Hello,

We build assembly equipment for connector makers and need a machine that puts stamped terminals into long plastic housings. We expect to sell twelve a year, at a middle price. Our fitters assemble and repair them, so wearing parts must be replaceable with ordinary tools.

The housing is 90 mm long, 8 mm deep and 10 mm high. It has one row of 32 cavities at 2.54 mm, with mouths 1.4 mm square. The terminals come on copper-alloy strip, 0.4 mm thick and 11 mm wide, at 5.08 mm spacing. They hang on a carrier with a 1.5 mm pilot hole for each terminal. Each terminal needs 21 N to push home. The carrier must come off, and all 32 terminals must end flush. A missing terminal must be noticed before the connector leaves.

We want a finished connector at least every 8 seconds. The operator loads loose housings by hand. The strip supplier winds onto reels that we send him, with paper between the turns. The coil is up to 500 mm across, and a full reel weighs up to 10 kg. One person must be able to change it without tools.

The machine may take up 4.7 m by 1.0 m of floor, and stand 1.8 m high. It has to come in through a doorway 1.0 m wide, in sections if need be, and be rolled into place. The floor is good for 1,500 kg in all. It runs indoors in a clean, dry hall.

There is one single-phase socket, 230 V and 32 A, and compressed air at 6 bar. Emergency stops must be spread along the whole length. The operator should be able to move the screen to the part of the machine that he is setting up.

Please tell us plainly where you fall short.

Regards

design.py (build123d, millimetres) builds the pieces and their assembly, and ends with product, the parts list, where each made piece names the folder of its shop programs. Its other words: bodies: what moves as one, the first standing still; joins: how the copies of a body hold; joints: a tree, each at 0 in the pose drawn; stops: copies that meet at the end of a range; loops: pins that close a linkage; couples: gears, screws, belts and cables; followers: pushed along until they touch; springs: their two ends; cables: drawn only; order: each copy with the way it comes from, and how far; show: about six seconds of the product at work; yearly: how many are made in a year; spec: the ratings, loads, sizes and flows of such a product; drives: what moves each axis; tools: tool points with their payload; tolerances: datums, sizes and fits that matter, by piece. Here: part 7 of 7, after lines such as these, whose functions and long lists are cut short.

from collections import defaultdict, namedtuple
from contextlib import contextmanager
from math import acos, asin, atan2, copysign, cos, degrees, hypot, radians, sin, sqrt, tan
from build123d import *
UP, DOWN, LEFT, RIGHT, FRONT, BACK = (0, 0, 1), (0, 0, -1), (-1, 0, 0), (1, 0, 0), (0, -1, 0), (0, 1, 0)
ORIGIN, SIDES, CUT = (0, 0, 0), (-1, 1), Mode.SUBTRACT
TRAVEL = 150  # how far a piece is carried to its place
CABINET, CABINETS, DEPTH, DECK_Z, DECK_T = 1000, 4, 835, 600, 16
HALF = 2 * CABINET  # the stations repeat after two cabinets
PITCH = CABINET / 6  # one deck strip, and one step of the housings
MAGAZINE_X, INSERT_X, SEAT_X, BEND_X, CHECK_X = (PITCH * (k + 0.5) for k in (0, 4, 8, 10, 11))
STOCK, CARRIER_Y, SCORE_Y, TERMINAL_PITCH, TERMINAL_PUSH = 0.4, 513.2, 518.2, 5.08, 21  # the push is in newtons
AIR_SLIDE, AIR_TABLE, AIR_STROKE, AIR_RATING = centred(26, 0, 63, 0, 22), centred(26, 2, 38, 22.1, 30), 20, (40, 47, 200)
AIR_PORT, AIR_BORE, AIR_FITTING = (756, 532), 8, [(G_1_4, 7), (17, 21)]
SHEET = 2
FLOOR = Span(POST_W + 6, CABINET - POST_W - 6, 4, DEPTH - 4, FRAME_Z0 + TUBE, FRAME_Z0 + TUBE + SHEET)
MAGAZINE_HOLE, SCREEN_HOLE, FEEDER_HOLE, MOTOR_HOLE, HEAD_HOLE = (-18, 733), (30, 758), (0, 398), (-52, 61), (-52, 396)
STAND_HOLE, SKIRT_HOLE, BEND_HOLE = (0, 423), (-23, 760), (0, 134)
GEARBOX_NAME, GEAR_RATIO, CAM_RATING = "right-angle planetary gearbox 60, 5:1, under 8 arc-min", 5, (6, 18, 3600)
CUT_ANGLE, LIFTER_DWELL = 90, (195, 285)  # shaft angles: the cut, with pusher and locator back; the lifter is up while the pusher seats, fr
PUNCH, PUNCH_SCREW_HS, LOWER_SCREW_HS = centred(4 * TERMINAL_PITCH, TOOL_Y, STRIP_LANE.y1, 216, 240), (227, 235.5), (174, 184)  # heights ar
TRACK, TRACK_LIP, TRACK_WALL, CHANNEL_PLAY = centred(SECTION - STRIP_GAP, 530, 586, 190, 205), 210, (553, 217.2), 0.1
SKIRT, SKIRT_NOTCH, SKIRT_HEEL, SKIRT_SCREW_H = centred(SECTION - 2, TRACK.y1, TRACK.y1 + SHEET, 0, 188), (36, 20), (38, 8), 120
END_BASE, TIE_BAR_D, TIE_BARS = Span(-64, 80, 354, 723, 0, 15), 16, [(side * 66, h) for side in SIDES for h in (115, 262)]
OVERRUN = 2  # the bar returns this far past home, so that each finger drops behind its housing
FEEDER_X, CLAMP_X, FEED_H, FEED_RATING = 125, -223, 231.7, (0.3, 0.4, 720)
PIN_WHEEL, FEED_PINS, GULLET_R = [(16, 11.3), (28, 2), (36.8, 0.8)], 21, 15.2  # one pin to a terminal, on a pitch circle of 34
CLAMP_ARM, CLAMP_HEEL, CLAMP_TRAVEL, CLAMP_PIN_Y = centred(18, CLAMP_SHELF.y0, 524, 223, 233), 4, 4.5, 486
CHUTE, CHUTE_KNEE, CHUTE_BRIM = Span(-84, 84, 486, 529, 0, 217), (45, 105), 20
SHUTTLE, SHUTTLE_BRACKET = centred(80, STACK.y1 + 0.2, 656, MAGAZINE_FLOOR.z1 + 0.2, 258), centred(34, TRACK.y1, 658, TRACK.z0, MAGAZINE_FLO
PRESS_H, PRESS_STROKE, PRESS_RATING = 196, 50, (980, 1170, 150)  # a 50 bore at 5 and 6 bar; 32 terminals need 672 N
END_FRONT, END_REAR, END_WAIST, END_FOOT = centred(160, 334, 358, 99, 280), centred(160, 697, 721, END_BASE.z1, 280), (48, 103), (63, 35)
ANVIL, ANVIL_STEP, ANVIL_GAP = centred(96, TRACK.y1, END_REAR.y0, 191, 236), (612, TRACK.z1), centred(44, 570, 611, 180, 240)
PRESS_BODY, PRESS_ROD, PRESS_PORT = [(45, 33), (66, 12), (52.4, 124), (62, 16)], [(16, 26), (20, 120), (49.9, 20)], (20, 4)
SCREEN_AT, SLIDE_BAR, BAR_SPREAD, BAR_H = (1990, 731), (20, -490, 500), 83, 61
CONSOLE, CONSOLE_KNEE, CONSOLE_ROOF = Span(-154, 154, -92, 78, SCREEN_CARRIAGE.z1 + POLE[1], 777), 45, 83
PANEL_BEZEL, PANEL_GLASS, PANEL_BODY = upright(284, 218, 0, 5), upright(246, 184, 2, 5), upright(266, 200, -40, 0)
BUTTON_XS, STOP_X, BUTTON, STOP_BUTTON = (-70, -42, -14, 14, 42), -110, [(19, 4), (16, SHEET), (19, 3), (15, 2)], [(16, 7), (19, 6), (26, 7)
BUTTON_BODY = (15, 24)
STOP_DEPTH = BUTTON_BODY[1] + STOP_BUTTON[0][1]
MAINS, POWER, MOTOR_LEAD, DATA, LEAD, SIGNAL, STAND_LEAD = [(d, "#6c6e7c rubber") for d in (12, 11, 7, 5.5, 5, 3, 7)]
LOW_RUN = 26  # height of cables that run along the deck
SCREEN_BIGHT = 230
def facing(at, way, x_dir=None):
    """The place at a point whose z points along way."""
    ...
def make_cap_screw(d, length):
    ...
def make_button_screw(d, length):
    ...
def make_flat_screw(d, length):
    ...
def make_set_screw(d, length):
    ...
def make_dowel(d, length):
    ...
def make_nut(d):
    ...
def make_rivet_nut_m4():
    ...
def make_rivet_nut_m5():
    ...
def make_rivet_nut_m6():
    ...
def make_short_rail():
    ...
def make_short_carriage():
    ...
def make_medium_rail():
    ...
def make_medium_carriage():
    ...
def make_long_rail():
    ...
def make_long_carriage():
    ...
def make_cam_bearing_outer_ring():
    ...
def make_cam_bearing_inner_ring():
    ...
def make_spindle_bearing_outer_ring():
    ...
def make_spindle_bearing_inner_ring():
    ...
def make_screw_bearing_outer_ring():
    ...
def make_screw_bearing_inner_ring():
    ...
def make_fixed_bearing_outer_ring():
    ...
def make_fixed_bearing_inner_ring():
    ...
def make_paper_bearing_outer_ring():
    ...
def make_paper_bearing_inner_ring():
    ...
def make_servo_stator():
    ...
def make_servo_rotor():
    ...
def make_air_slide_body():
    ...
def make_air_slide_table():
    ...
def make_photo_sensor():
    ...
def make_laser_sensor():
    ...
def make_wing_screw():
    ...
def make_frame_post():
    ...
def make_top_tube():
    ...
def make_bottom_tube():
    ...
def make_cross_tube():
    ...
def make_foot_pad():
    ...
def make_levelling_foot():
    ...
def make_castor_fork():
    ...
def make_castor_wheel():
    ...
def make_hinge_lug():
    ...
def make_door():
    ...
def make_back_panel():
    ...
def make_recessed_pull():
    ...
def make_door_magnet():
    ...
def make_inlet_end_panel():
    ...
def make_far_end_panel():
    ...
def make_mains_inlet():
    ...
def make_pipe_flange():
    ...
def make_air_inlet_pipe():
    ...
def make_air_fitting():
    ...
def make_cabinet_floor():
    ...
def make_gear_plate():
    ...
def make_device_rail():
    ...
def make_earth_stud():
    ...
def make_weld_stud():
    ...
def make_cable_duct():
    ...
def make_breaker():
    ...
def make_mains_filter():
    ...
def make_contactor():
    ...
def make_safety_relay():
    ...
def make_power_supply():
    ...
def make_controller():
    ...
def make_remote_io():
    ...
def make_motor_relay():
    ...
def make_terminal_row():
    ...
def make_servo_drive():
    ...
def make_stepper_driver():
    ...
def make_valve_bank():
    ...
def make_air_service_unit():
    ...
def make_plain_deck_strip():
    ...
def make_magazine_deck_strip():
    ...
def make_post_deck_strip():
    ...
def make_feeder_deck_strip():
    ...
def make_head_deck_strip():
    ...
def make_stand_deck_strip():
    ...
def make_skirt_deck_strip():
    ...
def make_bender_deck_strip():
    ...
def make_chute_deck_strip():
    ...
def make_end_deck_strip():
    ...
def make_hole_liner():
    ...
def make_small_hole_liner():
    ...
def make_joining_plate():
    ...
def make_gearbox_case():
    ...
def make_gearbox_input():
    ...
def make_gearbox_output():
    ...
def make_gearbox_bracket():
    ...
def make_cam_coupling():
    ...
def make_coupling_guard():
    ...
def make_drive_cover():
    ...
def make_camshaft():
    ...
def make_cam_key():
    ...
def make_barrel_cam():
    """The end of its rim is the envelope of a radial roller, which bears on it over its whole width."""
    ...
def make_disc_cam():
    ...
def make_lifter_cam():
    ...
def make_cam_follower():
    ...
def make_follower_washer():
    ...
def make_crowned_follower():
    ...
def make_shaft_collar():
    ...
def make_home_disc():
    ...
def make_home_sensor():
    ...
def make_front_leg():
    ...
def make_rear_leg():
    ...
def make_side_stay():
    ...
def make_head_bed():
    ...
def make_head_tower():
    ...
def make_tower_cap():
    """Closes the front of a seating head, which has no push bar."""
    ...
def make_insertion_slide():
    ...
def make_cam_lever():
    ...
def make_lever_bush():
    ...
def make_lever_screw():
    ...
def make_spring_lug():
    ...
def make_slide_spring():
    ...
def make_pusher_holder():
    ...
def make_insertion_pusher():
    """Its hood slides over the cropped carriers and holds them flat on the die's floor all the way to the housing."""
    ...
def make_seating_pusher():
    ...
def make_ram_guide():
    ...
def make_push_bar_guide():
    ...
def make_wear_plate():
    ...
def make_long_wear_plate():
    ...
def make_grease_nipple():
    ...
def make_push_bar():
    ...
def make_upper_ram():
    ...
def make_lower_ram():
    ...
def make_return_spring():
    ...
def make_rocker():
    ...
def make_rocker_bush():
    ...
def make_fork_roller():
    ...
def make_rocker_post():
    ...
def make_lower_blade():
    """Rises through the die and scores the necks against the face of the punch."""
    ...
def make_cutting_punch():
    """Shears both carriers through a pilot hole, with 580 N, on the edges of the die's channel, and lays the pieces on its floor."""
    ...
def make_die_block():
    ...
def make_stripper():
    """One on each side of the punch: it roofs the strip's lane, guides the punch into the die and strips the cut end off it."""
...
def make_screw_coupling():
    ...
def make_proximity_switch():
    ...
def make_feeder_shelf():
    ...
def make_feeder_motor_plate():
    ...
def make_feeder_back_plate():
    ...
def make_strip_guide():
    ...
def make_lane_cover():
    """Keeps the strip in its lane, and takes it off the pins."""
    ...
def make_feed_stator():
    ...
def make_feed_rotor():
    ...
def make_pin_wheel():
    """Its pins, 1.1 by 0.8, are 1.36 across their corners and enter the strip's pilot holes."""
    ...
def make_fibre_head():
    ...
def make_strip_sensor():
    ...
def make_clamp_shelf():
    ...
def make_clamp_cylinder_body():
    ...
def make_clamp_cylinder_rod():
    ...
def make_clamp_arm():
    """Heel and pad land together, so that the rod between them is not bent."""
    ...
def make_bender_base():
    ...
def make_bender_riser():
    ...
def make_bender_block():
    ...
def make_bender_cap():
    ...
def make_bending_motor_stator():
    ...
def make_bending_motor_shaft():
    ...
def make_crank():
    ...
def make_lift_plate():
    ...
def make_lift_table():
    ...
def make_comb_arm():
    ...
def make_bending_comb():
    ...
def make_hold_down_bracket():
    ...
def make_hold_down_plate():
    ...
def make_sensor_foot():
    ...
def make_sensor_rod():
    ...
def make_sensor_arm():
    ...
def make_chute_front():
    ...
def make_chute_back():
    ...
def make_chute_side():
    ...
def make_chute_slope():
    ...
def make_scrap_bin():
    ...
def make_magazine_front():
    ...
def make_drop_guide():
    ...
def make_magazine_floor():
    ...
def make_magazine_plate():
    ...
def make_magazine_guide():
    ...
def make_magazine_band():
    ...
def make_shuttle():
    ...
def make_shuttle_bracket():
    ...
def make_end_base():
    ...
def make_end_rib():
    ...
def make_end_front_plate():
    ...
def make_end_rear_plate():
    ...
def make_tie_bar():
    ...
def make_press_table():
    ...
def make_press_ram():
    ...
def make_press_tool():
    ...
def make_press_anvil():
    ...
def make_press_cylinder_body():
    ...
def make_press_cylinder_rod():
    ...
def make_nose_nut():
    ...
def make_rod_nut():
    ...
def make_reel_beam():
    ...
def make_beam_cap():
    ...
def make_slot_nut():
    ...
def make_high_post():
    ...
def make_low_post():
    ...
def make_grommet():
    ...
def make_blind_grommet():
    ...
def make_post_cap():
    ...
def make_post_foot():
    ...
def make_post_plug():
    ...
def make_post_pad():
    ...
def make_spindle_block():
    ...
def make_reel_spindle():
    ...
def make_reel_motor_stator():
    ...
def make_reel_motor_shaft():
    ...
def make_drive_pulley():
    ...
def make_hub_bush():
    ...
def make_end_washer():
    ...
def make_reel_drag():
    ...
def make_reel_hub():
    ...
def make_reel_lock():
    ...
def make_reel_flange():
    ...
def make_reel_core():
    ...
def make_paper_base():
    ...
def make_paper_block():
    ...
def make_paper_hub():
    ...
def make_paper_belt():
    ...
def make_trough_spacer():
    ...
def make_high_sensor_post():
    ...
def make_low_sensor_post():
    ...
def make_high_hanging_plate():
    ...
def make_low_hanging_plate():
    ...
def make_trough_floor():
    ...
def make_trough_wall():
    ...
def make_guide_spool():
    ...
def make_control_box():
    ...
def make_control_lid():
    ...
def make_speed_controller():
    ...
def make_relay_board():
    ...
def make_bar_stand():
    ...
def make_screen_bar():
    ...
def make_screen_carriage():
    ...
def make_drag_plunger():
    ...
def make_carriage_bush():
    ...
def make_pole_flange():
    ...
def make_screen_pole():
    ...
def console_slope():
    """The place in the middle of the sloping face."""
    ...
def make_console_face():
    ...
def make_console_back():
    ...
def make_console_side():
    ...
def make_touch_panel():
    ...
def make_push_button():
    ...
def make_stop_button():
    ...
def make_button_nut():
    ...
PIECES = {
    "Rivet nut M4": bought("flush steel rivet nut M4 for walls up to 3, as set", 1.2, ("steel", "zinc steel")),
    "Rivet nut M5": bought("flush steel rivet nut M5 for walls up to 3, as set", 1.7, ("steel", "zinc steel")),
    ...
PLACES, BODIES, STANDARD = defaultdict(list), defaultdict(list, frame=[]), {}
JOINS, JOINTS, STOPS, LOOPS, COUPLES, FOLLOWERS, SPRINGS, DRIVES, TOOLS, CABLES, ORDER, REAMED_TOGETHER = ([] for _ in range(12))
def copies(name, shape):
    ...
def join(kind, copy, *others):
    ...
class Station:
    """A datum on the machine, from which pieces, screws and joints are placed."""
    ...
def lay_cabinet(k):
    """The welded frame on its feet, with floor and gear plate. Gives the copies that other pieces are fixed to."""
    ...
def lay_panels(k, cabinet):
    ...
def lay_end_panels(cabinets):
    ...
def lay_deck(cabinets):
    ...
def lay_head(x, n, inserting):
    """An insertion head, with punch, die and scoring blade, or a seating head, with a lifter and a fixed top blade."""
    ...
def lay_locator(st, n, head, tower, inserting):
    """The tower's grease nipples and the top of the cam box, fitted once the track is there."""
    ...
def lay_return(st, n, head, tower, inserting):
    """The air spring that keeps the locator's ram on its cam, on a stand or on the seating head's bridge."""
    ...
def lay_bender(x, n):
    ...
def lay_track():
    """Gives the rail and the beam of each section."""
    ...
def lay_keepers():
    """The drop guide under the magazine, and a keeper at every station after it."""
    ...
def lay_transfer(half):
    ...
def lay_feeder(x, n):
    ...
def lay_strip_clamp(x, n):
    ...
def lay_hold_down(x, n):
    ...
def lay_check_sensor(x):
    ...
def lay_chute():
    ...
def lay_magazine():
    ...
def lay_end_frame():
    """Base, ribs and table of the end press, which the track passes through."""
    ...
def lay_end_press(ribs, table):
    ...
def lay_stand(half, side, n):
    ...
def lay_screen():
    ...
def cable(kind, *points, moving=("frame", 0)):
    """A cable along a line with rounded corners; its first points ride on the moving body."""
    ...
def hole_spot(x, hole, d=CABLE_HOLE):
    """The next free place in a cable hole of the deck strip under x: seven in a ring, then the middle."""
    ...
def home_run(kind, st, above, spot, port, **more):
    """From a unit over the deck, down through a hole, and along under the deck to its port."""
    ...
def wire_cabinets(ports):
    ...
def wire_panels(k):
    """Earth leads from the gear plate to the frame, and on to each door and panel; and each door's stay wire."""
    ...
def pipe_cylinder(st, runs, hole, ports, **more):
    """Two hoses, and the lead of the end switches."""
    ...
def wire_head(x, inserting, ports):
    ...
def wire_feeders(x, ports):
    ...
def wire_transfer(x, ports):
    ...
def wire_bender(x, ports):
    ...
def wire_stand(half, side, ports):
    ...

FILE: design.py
def wire_screen(ports):
    """The cables lie in a bight on the deck, long enough for the carriage's travel, and rise inside the pole."""
    st, knee, behind = Station(*SCREEN_AT), CONSOLE.z0 + CONSOLE_KNEE / 2, CONSOLE.y1 - SHEET - BUTTON[0][1] - BUTTON_BODY[1]
    socket = (console_slope() * Pos(0, 0, PANEL_BODY.z0)).position
    ends = [(DATA, (0, -6), [socket, socket + Vector(0, -30, -12), (0, -6, knee + 20)], "Controller"), (LEAD, (-6, 4), [(STOP_X, CONSOLE.y1 - STOP_DEPTH, knee), (STOP_X, 4, knee), (-6, 4, knee)], "Safety relay"),
            (LEAD, (6, 4), [(BUTTON_XS[-1], behind, knee), (BUTTON_XS[-1], 4, knee), (6, 4, knee)], "Controller")]
    for kind, (u, v), inside, port in ends:
        h = LOW_RUN - 6 + u
        above = [*inside, (u, v, h), (-SCREEN_BIGHT, v - 30, h), (-SCREEN_BIGHT, v + 30, h)]
        home_run(kind, st, above, hole_spot(HALF + 2.5 * PITCH, SCREEN_HOLE), ports[port], moving=("screen", len(above)))
    first = BUTTON_XS[0] - 3
    cable(SIGNAL, *map(st.point, [(first, behind, knee), (first, -30, knee), socket + Vector(first, -30, -12), socket + Vector(first, 0, 0)]), moving=("screen", 4))
    for a, b in zip(BUTTON_XS, BUTTON_XS[1:]):
        cable(SIGNAL, *map(st.point, [(a + 3, behind, knee), (a + 3, behind - 14, knee), (b - 3, behind - 14, knee), (b - 3, behind, knee)]), moving=("screen", 4))


def wire_machine(ports):
    wire_cabinets(ports)
    for k in range(CABINETS):
        wire_panels(k)
    for x, n, inserting in HEADS:
        wire_head(x, inserting, ports[n - 1])
    for half in (0, 1):
        wire_feeders(half * HALF + INSERT_X, ports[2 * half])
        wire_bender(half * HALF + BEND_X, ports[2 * half + 1])
        for k, side in enumerate(SIDES):
            wire_stand(half, side, ports[2 * half + k])
        wire_transfer(half * HALF, ports[2 * half])
    y, h = SHUTTLE_BRACKET.y1 + 13, SHUTTLE_BRACKET.z1 + AIR_SLIDE.z
    runs = [[(u, SHUTTLE_BRACKET.y1, h), (u, y, h), (u, y, TRACK.z0 - 15), (u, SKIRT.y1 + 8, TRACK.z0 - 25), (u, SKIRT.y1 + 8, LOW_RUN)] for u in (-4, 4, 0)]
    pipe_cylinder(Station(MAGAZINE_X), runs, (MAGAZINE_X, MAGAZINE_HOLE), ports[0])
    (nose, nose_l), (barrel, barrel_l), (cap, cap_l), runs = *PRESS_BODY[1:], []
    for d, back, u in ((nose, nose_l / 2, 0), (cap, nose_l + barrel_l + cap_l / 2, 6), (barrel, barrel_l / 2, -6)):
        y, drop, h = END_FRONT.y0 - back, END_FRONT.y0 - cap_l, PRESS_H - d / 2 - 13
        runs.append([(0, y, PRESS_H - d / 2), *([(0, y, h), (u, drop, h), (u, drop, LOW_RUN)] if u else [(0, y, LOW_RUN)]), (u, ANVIL.y, LOW_RUN)])
    pipe_cylinder(Station(HALF + CHECK_X), runs, (HALF + BEND_X - PITCH, SKIRT_HOLE), ports[-1])
    wire_screen(ports[1])

HEADS = [(half * HALF + x, 2 * half + k + 1, x == INSERT_X) for half in (0, 1) for k, x in enumerate((INSERT_X, SEAT_X))]
cabinets = [lay_cabinet(k) for k in range(CABINETS)]
lay_deck(cabinets)
heads = [lay_head(*head) for head in HEADS]
for half in (0, 1):
    lay_bender(half * HALF + BEND_X, half + 1)
end_base, end_ribs, press_table = lay_end_frame()
rails, beams = lay_track()
for head in heads:
    lay_locator(*head)
lay_keepers()
low_ties = {x: Station(HALF + CHECK_X).put("Tie bar", facing((x, END_FRONT.y1, h), BACK), [(0, -3 * TRAVEL, 0)]) for x, h in TIE_BARS if h < TRACK.z0}
lay_chute()
for half in (0, 1):
    lay_transfer(half)
    for k, side in enumerate(SIDES):
        lay_feeder(half * HALF + INSERT_X + side * FEEDER_X, 2 * half + k + 1)
    lay_strip_clamp(half * HALF + INSERT_X + CLAMP_X, half + 1)
    lay_hold_down(half * HALF + BEND_X, half + 1)
    lay_check_sensor(half * HALF + CHECK_X)
for head in heads:
    lay_return(*head)
lay_magazine()
lay_end_press(end_ribs, press_table)
for half in (0, 1):
    for k, side in enumerate(SIDES):
        lay_stand(half, side, 2 * half + k + 1)
lay_screen()
for x in (CHECK_X - 35, BEND_X - 22, HALF + BEND_X - 22):
    join("rests", Station(x, CHUTE.y, FLOOR.z1).put("Scrap bin", way=[(0, 0, 10), (0, 4 * TRAVEL, 0)]), cabinets[int(x // CABINET)]["floor"])
for k, cabinet in enumerate(cabinets):
    lay_panels(k, cabinet)
lay_end_panels(cabinets)
wire_machine([cabinet["ports"] for cabinet in cabinets])


def every(name, value, count):
    return {f"{name} {n + 1}": value for n in range(count)}


def feeding(angle):
    """Reels and pin wheels turn towards their head; a reel's angle counts from its faster spindle."""
    return {f"{name} {n + 1}": turns * angle * SIDES[n % 2] for name, turns in (("take-up", 3), ("reel", -2), ("strip feed", 1)) for n in range(4)}


def insertion(k, place):
    """The housings step on, in each half to its own cavities, while the camshafts wait with pushers and pilots drawn back; then the heads make one turn."""
    return [{"move": {f"transfer {n + 1}": place + side * TERMINAL_PITCH / 4 for n, side in enumerate(SIDES)}, "seconds": 0.4},
            {"move": {**every("camshaft", CUT_ANGLE + 360 * k, 4), **feeding(k * 2 * 360 / FEED_PINS)}, "seconds": 0.6, "steady": True}]


SHOW = [
    {"move": every("camshaft", CUT_ANGLE, 4), "seconds": 0.2},
    *[step for k, place in enumerate((0.5 * PUNCH.w, 1.5 * PUNCH.w, PITCH - 1.5 * PUNCH.w, PITCH - 0.5 * PUNCH.w), 1) for step in insertion(k, place)],
    {"move": every("transfer", PITCH, 2), "seconds": 0.2},
    {"move": {**every("transfer", -OVERRUN, 2), **every("strip clamp", CLAMP_TRAVEL, 2), "screen": 200}, "seconds": 0.7},
    {"move": {**every("hold-down", AIR_STROKE, 2), **every("comb", AIR_STROKE, 2), "shuttle": AIR_STROKE, "end press": PRESS_STROKE}, "seconds": 0.5},
    {"move": every("bending crank", 720, 2), "seconds": 0.9},
    {"move": {**every("hold-down", 0, 2), **every("comb", 0, 2), **every("strip clamp", 0, 2), "shuttle": 0, "end press": 0, "screen": 0}, "seconds": 0.6},
]
SPEC = {"size": [None, 875, 1572], "grams": 1240000, "volts": 230, "watts": 4600,
        "work": [{"drive": "camshaft 1", "by": "motor", "out": "insertion slide 1", "travel": 20, "newtons": 4 * TERMINAL_PUSH, "rated": 1000 * CAM_RATING[0]},
                 {"drive": "end press", "by": "fluid", "out": "end press", "travel": PRESS_STROKE, "newtons": 32 * TERMINAL_PUSH, "rated": PRESS_RATING[0]}],
        "loads": [{"on": "Reel core-1", "newtons": 100, "way": list(DOWN)}, {"joint": "end press", "newtons": PRESS_RATING[1]}],
        "flows": [{"of": "air", "bar": 6, "in": [CABINETS * CABINET + 210, *AIR_PORT], "out": [CABINETS * CABINET + 4, *AIR_PORT], "bore": 8}]}

if __name__ == "__main__":
    assembly = Compound(children=[
        *copies("Bottom tube", make_bottom_tube()),  # Bottom tube
        *copies("Frame post", make_frame_post()),  # Frame post
        *copies("Cross tube", make_cross_tube()),  # Cross tube
        *copies("Top tube", make_top_tube()),  # Top tube
        *copies("Hinge lug", make_hinge_lug()),  # Hinge lug
        *copies("Weld stud", make_weld_stud()),  # Weld stud
        *copies("Foot pad", make_foot_pad()),  # Foot pad
        *copies("Levelling foot", make_levelling_foot()),  # Levelling foot
        *copies("Nut M16", make_nut(16)),  # Nut M16
        *copies("Castor fork", make_castor_fork()),  # Castor fork
        *copies("Castor wheel", make_castor_wheel()),  # Castor wheel
        *copies("Cabinet floor", make_cabinet_floor()),  # Cabinet floor
        *copies("Rivet nut M5", make_rivet_nut_m5()),  # Rivet nut M5
        *copies("Button screw M5x16", make_button_screw(5, 16)),  # Button screw M5x16
        *copies("Gear plate", make_gear_plate()),  # Gear plate
        *copies("Button screw M5x8", make_button_screw(5, 8)),  # Button screw M5x8
        *copies("Rivet nut M4", make_rivet_nut_m4()),  # Rivet nut M4
        *copies("Button screw M4x12", make_button_screw(4, 12)),  # Button screw M4x12
        *copies("Cable duct", make_cable_duct()),  # Cable duct
        *copies("Device rail", make_device_rail()),  # Device rail
        *copies("Breaker", make_breaker()),  # Breaker
        *copies("Mains filter", make_mains_filter()),  # Mains filter
        *copies("Contactor", make_contactor()),  # Contactor
        *copies("Power supply", make_power_supply()),  # Power supply
        *copies("Terminal row", make_terminal_row()),  # Terminal row
        *copies("Remote IO", make_remote_io()),  # Remote IO
        *copies("Earth stud", make_earth_stud()),  # Earth stud
        *copies("Nut M5", make_nut(5)),  # Nut M5
        *copies("Stepper driver", make_stepper_driver()),  # Stepper driver
        *copies("Button screw M4x16", make_button_screw(4, 16)),  # Button screw M4x16
        *copies("Servo drive", make_servo_drive()),  # Servo drive
        *copies("Valve bank", make_valve_bank()),  # Valve bank
        *copies("Cap screw M8x16", make_cap_screw(8, 16)),  # Cap screw M8x16
        *copies("Nut M8", make_nut(8)),  # Nut M8
        *copies("Safety relay", make_safety_relay()),  # Safety relay
        *copies("Controller", make_controller()),  # Controller
        *copies("Motor relay", make_motor_relay()),  # Motor relay
        *copies("Air service unit", make_air_service_unit()),  # Air service unit
        *copies("Magazine deck strip", make_magazine_deck_strip()),  # Magazine deck strip
        *copies("Flat screw M6x25", make_flat_screw(6, 25)),  # Flat screw M6x25
        *copies("Hole liner", make_hole_liner()),  # Hole liner
        *copies("Plain deck strip", make_plain_deck_strip()),  # Plain deck strip
        *copies("Post deck strip", make_post_deck_strip()),  # Post deck strip
        *copies("Feeder deck strip", make_feeder_deck_strip()),  # Feeder deck strip
        *copies("Head deck strip", make_head_deck_strip()),  # Head deck strip
        *copies("Small hole liner", make_small_hole_liner()),  # Small hole liner
        *copies("Stand deck strip", make_stand_deck_strip()),  # Stand deck strip
        *copies("Skirt deck strip", make_skirt_deck_strip()),  # Skirt deck strip
        *copies("Bender deck strip", make_bender_deck_strip()),  # Bender deck strip
        *copies("Chute deck strip", make_chute_deck_strip()),  # Chute deck strip
        *copies("End deck strip", make_end_deck_strip()),  # End deck strip
        *copies("Joining plate", make_joining_plate()),  # Joining plate
        *copies("Home sensor", make_home_sensor()),  # Home sensor
        *copies("Cap screw M3x10", make_cap_screw(3, 10)),  # Cap screw M3x10
        *copies("Camshaft", make_camshaft()),  # Camshaft
        *copies("Cam key", make_cam_key()),  # Cam key
        *copies("Barrel cam", make_barrel_cam()),  # Barrel cam
        *copies("Set screw M5x10", make_set_screw(5, 10)),  # Set screw M5x10
        *copies("Cam bearing outer ring", make_cam_bearing_outer_ring()),  # Cam bearing outer ring
        *copies("Cam bearing inner ring", make_cam_bearing_inner_ring()),  # Cam bearing inner ring
        *copies("Front leg", make_front_leg()),  # Front leg
        *copies("Disc cam", make_disc_cam()),  # Disc cam
        *copies("Lifter cam", make_lifter_cam()),  # Lifter cam
        *copies("Set screw M5x6", make_set_screw(5, 6)),  # Set screw M5x6
        *copies("Home disc", make_home_disc()),  # Home disc
        *copies("Shaft collar", make_shaft_collar()),  # Shaft collar
        *copies("Rear leg", make_rear_leg()),  # Rear leg
        *copies("Side stay", make_side_stay()),  # Side stay
        *copies("Cap screw M5x25", make_cap_screw(5, 25)),  # Cap screw M5x25
        *copies("Cam box plate", make_cam_box_plate()),  # Cam box plate
        *copies("Locator ram", make_locator_ram()),  # Locator ram
        *copies("Ram guide", make_ram_guide()),  # Ram guide
        *copies("Cam follower", make_cam_follower()),  # Cam follower
        *copies("Cam box side", make_cam_box_side()),  # Cam box side
        *copies("Cap screw M4x16", make_cap_screw(4, 16)),  # Cap screw M4x16
        *copies("Cap screw M6x20", make_cap_screw(6, 20)),  # Cap screw M6x20
        *copies("Cap screw M6x25", make_cap_screw(6, 25)),  # Cap screw M6x25
        *copies("Cam coupling", make_cam_coupling()),  # Cam coupling
        *copies("Set screw M6x10", make_set_screw(6, 10)),  # Set screw M6x10
        *copies("Gearbox bracket", make_gearbox_bracket()),  # Gearbox bracket
        *copies("Gearbox case", make_gearbox_case()),  # Gearbox case
        *copies("Gearbox output", make_gearbox_output()),  # Gearbox output
        *copies("Gearbox input", make_gearbox_input()),  # Gearbox input
        *copies("Cap screw M5x20", make_cap_screw(5, 20)),  # Cap screw M5x20
        *copies("Coupling guard", make_coupling_guard()),  # Coupling guard
        *copies("Servo stator", make_servo_stator()),  # Servo stator
        *copies("Servo rotor", make_servo_rotor()),  # Servo rotor
        *copies("Cap screw M5x16", make_cap_screw(5, 16)),  # Cap screw M5x16
        *copies("Set screw M5x4", make_set_screw(5, 4)),  # Set screw M5x4
        *copies("Cap screw M8x25", make_cap_screw(8, 25)),  # Cap screw M8x25
        *copies("Head bed", make_head_bed()),  # Head bed
        *copies("Head tower", make_head_tower()),  # Head tower
        *copies("Tower cap", make_tower_cap()),  # Tower cap
        *copies("Cap screw M8x50", make_cap_screw(8, 50)),  # Cap screw M8x50
        *copies("Lower ram", make_lower_ram()),  # Lower ram
        *copies("Return spring", make_return_spring()),  # Return spring
        *copies("Lower blade", make_lower_blade()),  # Lower blade
        *copies("Cap screw M4x12", make_cap_screw(4, 12)),  # Cap screw M4x12
        *copies("Short rail", make_short_rail()),  # Short rail
        *copies("Short carriage", make_short_carriage()),  # Short carriage
        *copies("Pusher holder", make_pusher_holder()),  # Pusher holder
        *copies("Insertion pusher", make_insertion_pusher()),  # Insertion pusher
        *copies("Cap screw M4x10", make_cap_screw(4, 10)),  # Cap screw M4x10
        *copies("Insertion slide", make_insertion_slide()),  # Insertion slide
        *copies("Spring lug", make_spring_lug()),  # Spring lug
        *copies("Dowel 8x40", make_dowel(8, 40)),  # Dowel 8x40
        *copies("Cap screw M3x8", make_cap_screw(3, 8)),  # Cap screw M3x8
        *copies("Slide spring", make_slide_spring()),  # Slide spring
        *copies("Cam lever", make_cam_lever()),  # Cam lever
        *copies("Lever bush", make_lever_bush()),  # Lever bush
        *copies("Crowned follower", make_crowned_follower()),  # Crowned follower
        *copies("Lever screw", make_lever_screw()),  # Lever screw
        *copies("Follower washer", make_follower_washer()),  # Follower washer
        *copies("Die block", make_die_block()),  # Die block
        *copies("Stripper", make_stripper()),  # Stripper
        *copies("Cap screw M4x35", make_cap_screw(4, 35)),  # Cap screw M4x35
        *copies("Push bar", make_push_bar()),  # Push bar
        *copies("Push bar guide", make_push_bar_guide()),  # Push bar guide
        *copies("Wear plate", make_wear_plate()),  # Wear plate
        *copies("Long wear plate", make_long_wear_plate()),  # Long wear plate
        *copies("Grease nipple", make_grease_nipple()),  # Grease nipple
        *copies("Upper ram", make_upper_ram()),  # Upper ram

        *copies("Cutting punch", make_cutting_punch()),  # Cutting punch
        *copies("Cap screw M4x20", make_cap_screw(4, 20)),  # Cap screw M4x20
        *copies("Rocker post", make_rocker_post()),  # Rocker post
        *copies("Cap screw M5x10", make_cap_screw(5, 10)),  # Cap screw M5x10
        *copies("Dowel 6x16", make_dowel(6, 16)),  # Dowel 6x16
        *copies("Rocker", make_rocker()),  # Rocker
        *copies("Rocker bush", make_rocker_bush()),  # Rocker bush
        *copies("Fork roller", make_fork_roller()),  # Fork roller
        *copies("Dowel 8x30", make_dowel(8, 30)),  # Dowel 8x30
        *copies("Drive cover", make_drive_cover()),  # Drive cover
        *copies("Carrier lifter", make_carrier_lifter()),  # Carrier lifter
        *copies("Seating pusher", make_seating_pusher()),  # Seating pusher
        *copies("Seating block", make_seating_block()),  # Seating block
        *copies("Top blade", make_top_blade()),  # Top blade
        *copies("Bender base", make_bender_base()),  # Bender base
        *copies("Bender riser", make_bender_riser()),  # Bender riser
        *copies("Bender block", make_bender_block()),  # Bender block
        *copies("Bender cap", make_bender_cap()),  # Bender cap
        *copies("Flat screw M8x45", make_flat_screw(8, 45)),  # Flat screw M8x45
        *copies("Spindle bearing outer ring", make_spindle_bearing_outer_ring()),  # Spindle bearing outer ring
        *copies("Spindle bearing inner ring", make_spindle_bearing_inner_ring()),  # Spindle bearing inner ring
        *copies("Bending motor stator", make_bending_motor_stator()),  # Bending motor stator
        *copies("Bending motor shaft", make_bending_motor_shaft()),  # Bending motor shaft
        *copies("Crank", make_crank()),  # Crank
        *copies("Cap screw M5x30", make_cap_screw(5, 30)),  # Cap screw M5x30
        *copies("Lift plate", make_lift_plate()),  # Lift plate
        *copies("Cap screw M3x12", make_cap_screw(3, 12)),  # Cap screw M3x12
        *copies("Lift table", make_lift_table()),  # Lift table
        *copies("Dowel 4x40", make_dowel(4, 40)),  # Dowel 4x40
        *copies("Air slide body", make_air_slide_body()),  # Air slide body
        *copies("Air slide table", make_air_slide_table()),  # Air slide table
        *copies("Comb arm", make_comb_arm()),  # Comb arm
        *copies("Bending comb", make_bending_comb()),  # Bending comb
        *copies("End base", make_end_base()),  # End base
        *copies("End rib", make_end_rib()),  # End rib
        *copies("Press table", make_press_table()),  # Press table
        *copies("Cap screw M6x16", make_cap_screw(6, 16)),  # Cap screw M6x16
        *copies("Track leg", make_track_leg()),  # Track leg
        *copies("Cap screw M6x30", make_cap_screw(6, 30)),  # Cap screw M6x30
        *copies("Track beam", make_track_beam()),  # Track beam
        *copies("Track rail", make_track_rail()),  # Track rail
        *copies("Track skirt", make_track_skirt()),  # Track skirt
        *copies("Button screw M4x8", make_button_screw(4, 8)),  # Button screw M4x8
        *copies("Fishplate", make_fishplate()),  # Fishplate
        *copies("Half skirt", make_half_skirt()),  # Half skirt
        *copies("End leg", make_end_leg()),  # End leg
        *copies("Cam box top", make_cam_box_top()),  # Cam box top
        *copies("Housing locator", make_housing_locator()),  # Housing locator
        *copies("Pilot pin", make_pilot_pin()),  # Pilot pin
        *copies("Spring bridge", make_spring_bridge()),  # Spring bridge
        *copies("Locator spring", make_locator_spring()),  # Locator spring
        *copies("Drop guide", make_drop_guide()),  # Drop guide
        *copies("Housing keeper", make_housing_keeper()),  # Housing keeper
        *copies("Button screw M3x6", make_button_screw(3, 6)),  # Button screw M3x6
        *copies("Tie bar", make_tie_bar()),  # Tie bar
        *copies("Chute front", make_chute_front()),  # Chute front
        *copies("Chute side", make_chute_side()),  # Chute side
        *copies("Chute slope", make_chute_slope()),  # Chute slope
        *copies("Chute back", make_chute_back()),  # Chute back
        *copies("Transfer wall", make_transfer_wall()),  # Transfer wall
        *copies("Long rail", make_long_rail()),  # Long rail
        *copies("Long carriage", make_long_carriage()),  # Long carriage
        *copies("Servo mount", make_servo_mount()),  # Servo mount
        *copies("Bearing cap", make_bearing_cap()),  # Bearing cap
        *copies("Screw coupling", make_screw_coupling()),  # Screw coupling
        *copies("Proximity switch", make_proximity_switch()),  # Proximity switch
        *copies("Screw bearing outer ring", make_screw_bearing_outer_ring()),  # Screw bearing outer ring
        *copies("Screw bearing inner ring", make_screw_bearing_inner_ring()),  # Screw bearing inner ring
        *copies("Fixed bearing outer ring", make_fixed_bearing_outer_ring()),  # Fixed bearing outer ring
        *copies("Fixed bearing inner ring", make_fixed_bearing_inner_ring()),  # Fixed bearing inner ring
        *copies("Ball screw", make_ball_screw()),  # Ball screw
        *copies("Ball nut", make_ball_nut()),  # Ball nut
        *copies("Screw lock nut", make_screw_lock_nut()),  # Screw lock nut
        *copies("Nut block", make_nut_block()),  # Nut block
        *copies("Tail block", make_tail_block()),  # Tail block
        *copies("Flat screw M5x20", make_flat_screw(5, 20)),  # Flat screw M5x20
        *copies("Cap screw M3x25", make_cap_screw(3, 25)),  # Cap screw M3x25
        *copies("Transfer base", make_transfer_base()),  # Transfer base
        *copies("Gusset", make_gusset()),  # Gusset
        *copies("Cap screw M5x12", make_cap_screw(5, 12)),  # Cap screw M5x12
        *copies("Transfer bar", make_transfer_bar()),  # Transfer bar
        *copies("Flat screw M3x10", make_flat_screw(3, 10)),  # Flat screw M3x10
        *copies("Flat screw M5x16", make_flat_screw(5, 16)),  # Flat screw M5x16
        *copies("Flat screw M4x10", make_flat_screw(4, 10)),  # Flat screw M4x10
        *copies("Flat screw M4x12", make_flat_screw(4, 12)),  # Flat screw M4x12
        *copies("Drive link", make_drive_link()),  # Drive link
        *copies("Lead finger", make_lead_finger()),  # Lead finger
        *copies("Finger clamp", make_finger_clamp()),  # Finger clamp
        *copies("Transfer finger", make_transfer_finger()),  # Transfer finger
        *copies("Hand-over finger", make_hand_over_finger()),  # Hand-over finger
        *copies("Transfer cover", make_transfer_cover()),  # Transfer cover
        *copies("Feeder shelf", make_feeder_shelf()),  # Feeder shelf
        *copies("Strip guide", make_strip_guide()),  # Strip guide
        *copies("Lane cover", make_lane_cover()),  # Lane cover
        *copies("Fibre head", make_fibre_head()),  # Fibre head
        *copies("Feeder motor plate", make_feeder_motor_plate()),  # Feeder motor plate
        *copies("Feed stator", make_feed_stator()),  # Feed stator
        *copies("Feed rotor", make_feed_rotor()),  # Feed rotor
        *copies("Pin wheel", make_pin_wheel()),  # Pin wheel
        *copies("Set screw M4x4", make_set_screw(4, 4)),  # Set screw M4x4
        *copies("Feeder back plate", make_feeder_back_plate()),  # Feeder back plate
        *copies("Strip sensor", make_strip_sensor()),  # Strip sensor
        *copies("Cap screw M3x16", make_cap_screw(3, 16)),  # Cap screw M3x16
        *copies("Clamp shelf", make_clamp_shelf()),  # Clamp shelf
        *copies("Clamp cylinder body", make_clamp_cylinder_body()),  # Clamp cylinder body
        *copies("Clamp cylinder rod", make_clamp_cylinder_rod()),  # Clamp cylinder rod
        *copies("Clamp arm", make_clamp_arm()),  # Clamp arm
        *copies("Dowel 6x30", make_dowel(6, 30)),  # Dowel 6x30
        *copies("Hold-down bracket", make_hold_down_bracket()),  # Hold-down bracket
        *copies("Hold-down plate", make_hold_down_plate()),  # Hold-down plate
        *copies("Cap screw M5x35", make_cap_screw(5, 35)),  # Cap screw M5x35
        *copies("Sensor foot", make_sensor_foot()),  # Sensor foot
        *copies("Sensor rod", make_sensor_rod()),  # Sensor rod
        *copies("Sensor arm", make_sensor_arm()),  # Sensor arm
        *copies("Photo sensor", make_photo_sensor()),  # Photo sensor
        *copies("Laser sensor", make_laser_sensor()),  # Laser sensor
        *copies("Second transfer bar", make_second_transfer_bar()),  # Second transfer bar
        *copies("Cylinder stand", make_cylinder_stand()),  # Cylinder stand
        *copies("Return cylinder body", make_return_cylinder_body()),  # Return cylinder body
        *copies("Return cylinder rod", make_return_cylinder_rod()),  # Return cylinder rod
        *copies("Cap screw M3x40", make_cap_screw(3, 40)),  # Cap screw M3x40
        *copies("Rod extension", make_rod_extension()),  # Rod extension
        *copies("Bridge post", make_bridge_post()),  # Bridge post
        *copies("Head bridge", make_head_bridge()),  # Head bridge
        *copies("Shuttle bracket", make_shuttle_bracket()),  # Shuttle bracket
        *copies("Cap screw M5x40", make_cap_screw(5, 40)),  # Cap screw M5x40
        *copies("Cap screw M4x40", make_cap_screw(4, 40)),  # Cap screw M4x40
        *copies("Magazine floor", make_magazine_floor()),  # Magazine floor
        *copies("Magazine front", make_magazine_front()),  # Magazine front
        *copies("Magazine guide", make_magazine_guide()),  # Magazine guide
        *copies("Magazine plate", make_magazine_plate()),  # Magazine plate
        *copies("Magazine band", make_magazine_band()),  # Magazine band
        *copies("Shuttle", make_shuttle()),  # Shuttle
        *copies("Medium rail", make_medium_rail()),  # Medium rail
        *copies("Medium carriage", make_medium_carriage()),  # Medium carriage
        *copies("Press ram", make_press_ram()),  # Press ram
        *copies("Press tool", make_press_tool()),  # Press tool
        *copies("End front plate", make_end_front_plate()),  # End front plate
        *copies("End rear plate", make_end_rear_plate()),  # End rear plate
        *copies("Press anvil", make_press_anvil()),  # Press anvil
        *copies("Press cylinder body", make_press_cylinder_body()),  # Press cylinder body
        *copies("Press cylinder rod", make_press_cylinder_rod()),  # Press cylinder rod
        *copies("Nose nut", make_nose_nut()),  # Nose nut
        *copies("Rod nut", make_rod_nut()),  # Rod nut
        *copies("Post foot", make_post_foot()),  # Post foot
        *copies("High post", make_high_post()),  # High post
        *copies("Post cap", make_post_cap()),  # Post cap
        *copies("Grommet", make_grommet()),  # Grommet
        *copies("Cap screw M8x20", make_cap_screw(8, 20)),  # Cap screw M8x20
        *copies("Reel beam", make_reel_beam()),  # Reel beam
        *copies("Slot nut", make_slot_nut()),  # Slot nut
        *copies("Beam cap", make_beam_cap()),  # Beam cap
        *copies("Button screw M6x16", make_button_screw(6, 16)),  # Button screw M6x16
        *copies("High hanging plate", make_high_hanging_plate()),  # High hanging plate
        *copies("Button screw M6x10", make_button_screw(6, 10)),  # Button screw M6x10
        *copies("Trough wall", make_trough_wall()),  # Trough wall
        *copies("Trough floor", make_trough_floor()),  # Trough floor
        *copies("High sensor post", make_high_sensor_post()),  # High sensor post
        *copies("Button screw M4x10", make_button_screw(4, 10)),  # Button screw M4x10
        *copies("Guide spool", make_guide_spool()),  # Guide spool
        *copies("Button screw M6x12", make_button_screw(6, 12)),  # Button screw M6x12
        *copies("Spindle block", make_spindle_block()),  # Spindle block
        *copies("Reel spindle", make_reel_spindle()),  # Reel spindle
        *copies("Drive pulley", make_drive_pulley()),  # Drive pulley
        *copies("Reel drag", make_reel_drag()),  # Reel drag
        *copies("Reel motor stator", make_reel_motor_stator()),  # Reel motor stator
        *copies("Reel motor shaft", make_reel_motor_shaft()),  # Reel motor shaft
        *copies("Cap screw M4x50", make_cap_screw(4, 50)),  # Cap screw M4x50
        *copies("Paper base", make_paper_base()),  # Paper base
        *copies("Button screw M6x14", make_button_screw(6, 14)),  # Button screw M6x14
        *copies("Paper block", make_paper_block()),  # Paper block
        *copies("Paper bearing outer ring", make_paper_bearing_outer_ring()),  # Paper bearing outer ring
        *copies("Paper bearing inner ring", make_paper_bearing_inner_ring()),  # Paper bearing inner ring
        *copies("Paper hub", make_paper_hub()),  # Paper hub
        *copies("Paper belt", make_paper_belt()),  # Paper belt
        *copies("Reel hub", make_reel_hub()),  # Reel hub
        *copies("Hub bush", make_hub_bush()),  # Hub bush
        *copies("End washer", make_end_washer()),  # End washer
        *copies("Cap screw M8x12", make_cap_screw(8, 12)),  # Cap screw M8x12
        *copies("Cap screw M5x60", make_cap_screw(5, 60)),  # Cap screw M5x60
        *copies("Cap screw M8x80", make_cap_screw(8, 80)),  # Cap screw M8x80
        *copies("Reel flange", make_reel_flange()),  # Reel flange
        *copies("Reel core", make_reel_core()),  # Reel core
        *copies("Reel lock", make_reel_lock()),  # Reel lock
        *copies("Wing screw", make_wing_screw()),  # Wing screw
        *copies("Control box", make_control_box()),  # Control box
        *copies("Blind grommet", make_blind_grommet()),  # Blind grommet
        *copies("Relay board", make_relay_board()),  # Relay board
        *copies("Speed controller", make_speed_controller()),  # Speed controller
        *copies("Control lid", make_control_lid()),  # Control lid
        *copies("Post plug", make_post_plug()),  # Post plug
        *copies("Post pad", make_post_pad()),  # Post pad
        *copies("Low post", make_low_post()),  # Low post
        *copies("Low hanging plate", make_low_hanging_plate()),  # Low hanging plate
        *copies("Trough spacer", make_trough_spacer()),  # Trough spacer
        *copies("Button screw M4x25", make_button_screw(4, 25)),  # Button screw M4x25
        *copies("Low sensor post", make_low_sensor_post()),  # Low sensor post
        *copies("Screen carriage", make_screen_carriage()),  # Screen carriage
        *copies("Carriage bush", make_carriage_bush()),  # Carriage bush
        *copies("Screen bar", make_screen_bar()),  # Screen bar
        *copies("Bar stand", make_bar_stand()),  # Bar stand
        *copies("Drag plunger", make_drag_plunger()),  # Drag plunger
        *copies("Pole flange", make_pole_flange()),  # Pole flange
        *copies("Screen pole", make_screen_pole()),  # Screen pole
        *copies("Console back", make_console_back()),  # Console back
        *copies("Console face", make_console_face()),  # Console face
        *copies("Console side", make_console_side()),  # Console side
        *copies("Stop button", make_stop_button()),  # Stop button
        *copies("Button nut", make_button_nut()),  # Button nut
        *copies("Push button", make_push_button()),  # Push button
        *copies("Touch panel", make_touch_panel()),  # Touch panel
        *copies("Set screw M6x6", make_set_screw(6, 6)),  # Set screw M6x6
        *copies("Set screw M4x6", make_set_screw(4, 6)),  # Set screw M4x6
        *copies("Scrap bin", make_scrap_bin()),  # Scrap bin
        *copies("Door magnet", make_door_magnet()),  # Door magnet
        *copies("Door", make_door()),  # Door
        *copies("Dowel 4x12", make_dowel(4, 12)),  # Dowel 4x12
        *copies("Dowel 3x10", make_dowel(3, 10)),  # Dowel 3x10
        *copies("Dowel 5x12", make_dowel(5, 12)),  # Dowel 5x12
        *copies("Recessed pull", make_recessed_pull()),  # Recessed pull
        *copies("Back panel", make_back_panel()),  # Back panel
        *copies("Inlet end panel", make_inlet_end_panel()),  # Inlet end panel
        *copies("Mains inlet", make_mains_inlet()),  # Mains inlet
        *copies("Rivet nut M6", make_rivet_nut_m6()),  # Rivet nut M6
        *copies("Far end panel", make_far_end_panel()),  # Far end panel
        *copies("Pipe flange", make_pipe_flange()),  # Pipe flange
        *copies("Air inlet pipe", make_air_inlet_pipe()),  # Air inlet pipe
        *copies("Air fitting", make_air_fitting()),  # Air fitting
    ])

product = {
    "name": "Multi-station insert assembly machine",
    "yearly": 12,
    "pieces": PIECES,
    "bodies": dict(BODIES),
    "joins": JOINS,
    "joints": JOINTS,
    "stops": STOPS,
    "loops": LOOPS,
    "couples": COUPLES,
    "followers": FOLLOWERS,
    "springs": SPRINGS,
    "drives": DRIVES,
    "tools": TOOLS,
    "tolerances": {"together": REAMED_TOGETHER},
    # Supply rails
    #   230 V, 20 A with every load at its rating: inlet socket 32 A > breaker C25 > mains filter 30 A > contactor 32 A > terminal row of each cabinet
    #     (switched trunk, 4 mm2); each branch has its fuse there. All six servo peaks together, 51 A, stay under the breaker's quick trip of 125 A.
    #     Every live terminal behind the doors is finger-safe, IP20; pulling the plug on the end panel isolates the machine.
    #   24 V 10 A, twice: the supplies in cabinets 1 and 3, fed ahead of the contactor by the second trunk > controller, remote I/O, safety relay, screen;
    #     and, through the contactor's third pole, the stepper drivers.
    #   Earth: terminal row > gear plate > frame > a stud on each door and panel. The deck is bonded by its screws, whose seats are masked.
    #   Air, set to 6 bar: inlet pipe > filter regulator with dump valve > valve bank of each cabinet.
    # Loads
    #   6 servos (2.8 A, 8.5 A peak): one servo drive each, by a motor cable and an encoder cable. No servo has a holding brake.
    #   4 feed steppers (1.7 A): one stepper driver each. 2 bending motors (0.3 A): one motor relay each. It runs the last quarter turn
    #     at a tenth of the speed and drops the brake at the lift's home sensor, so that the comb parks within 0.2.
    #   4 take-up motors (0.1 A): stand cable inside the post > speed controller, whose run input the relay board closes for the slack sensor.
    #   Home, limit, strip and check sensors and end switches: inputs of the controller or remote I/O in their cabinet. Cylinders: hoses from its valve bank.
    #   5 stop buttons, on the console and on each stand's box: two channels in series to the safety relay. It takes the safe torque off input of each
    #     servo drive, drops the contactor, whose mirror contact it checks before a reset, and, by a core of the bus cable, the dump valve.
    "cables": CABLES,
    "order": ORDER,
    "show": SHOW,
    "spec": SPEC,
}
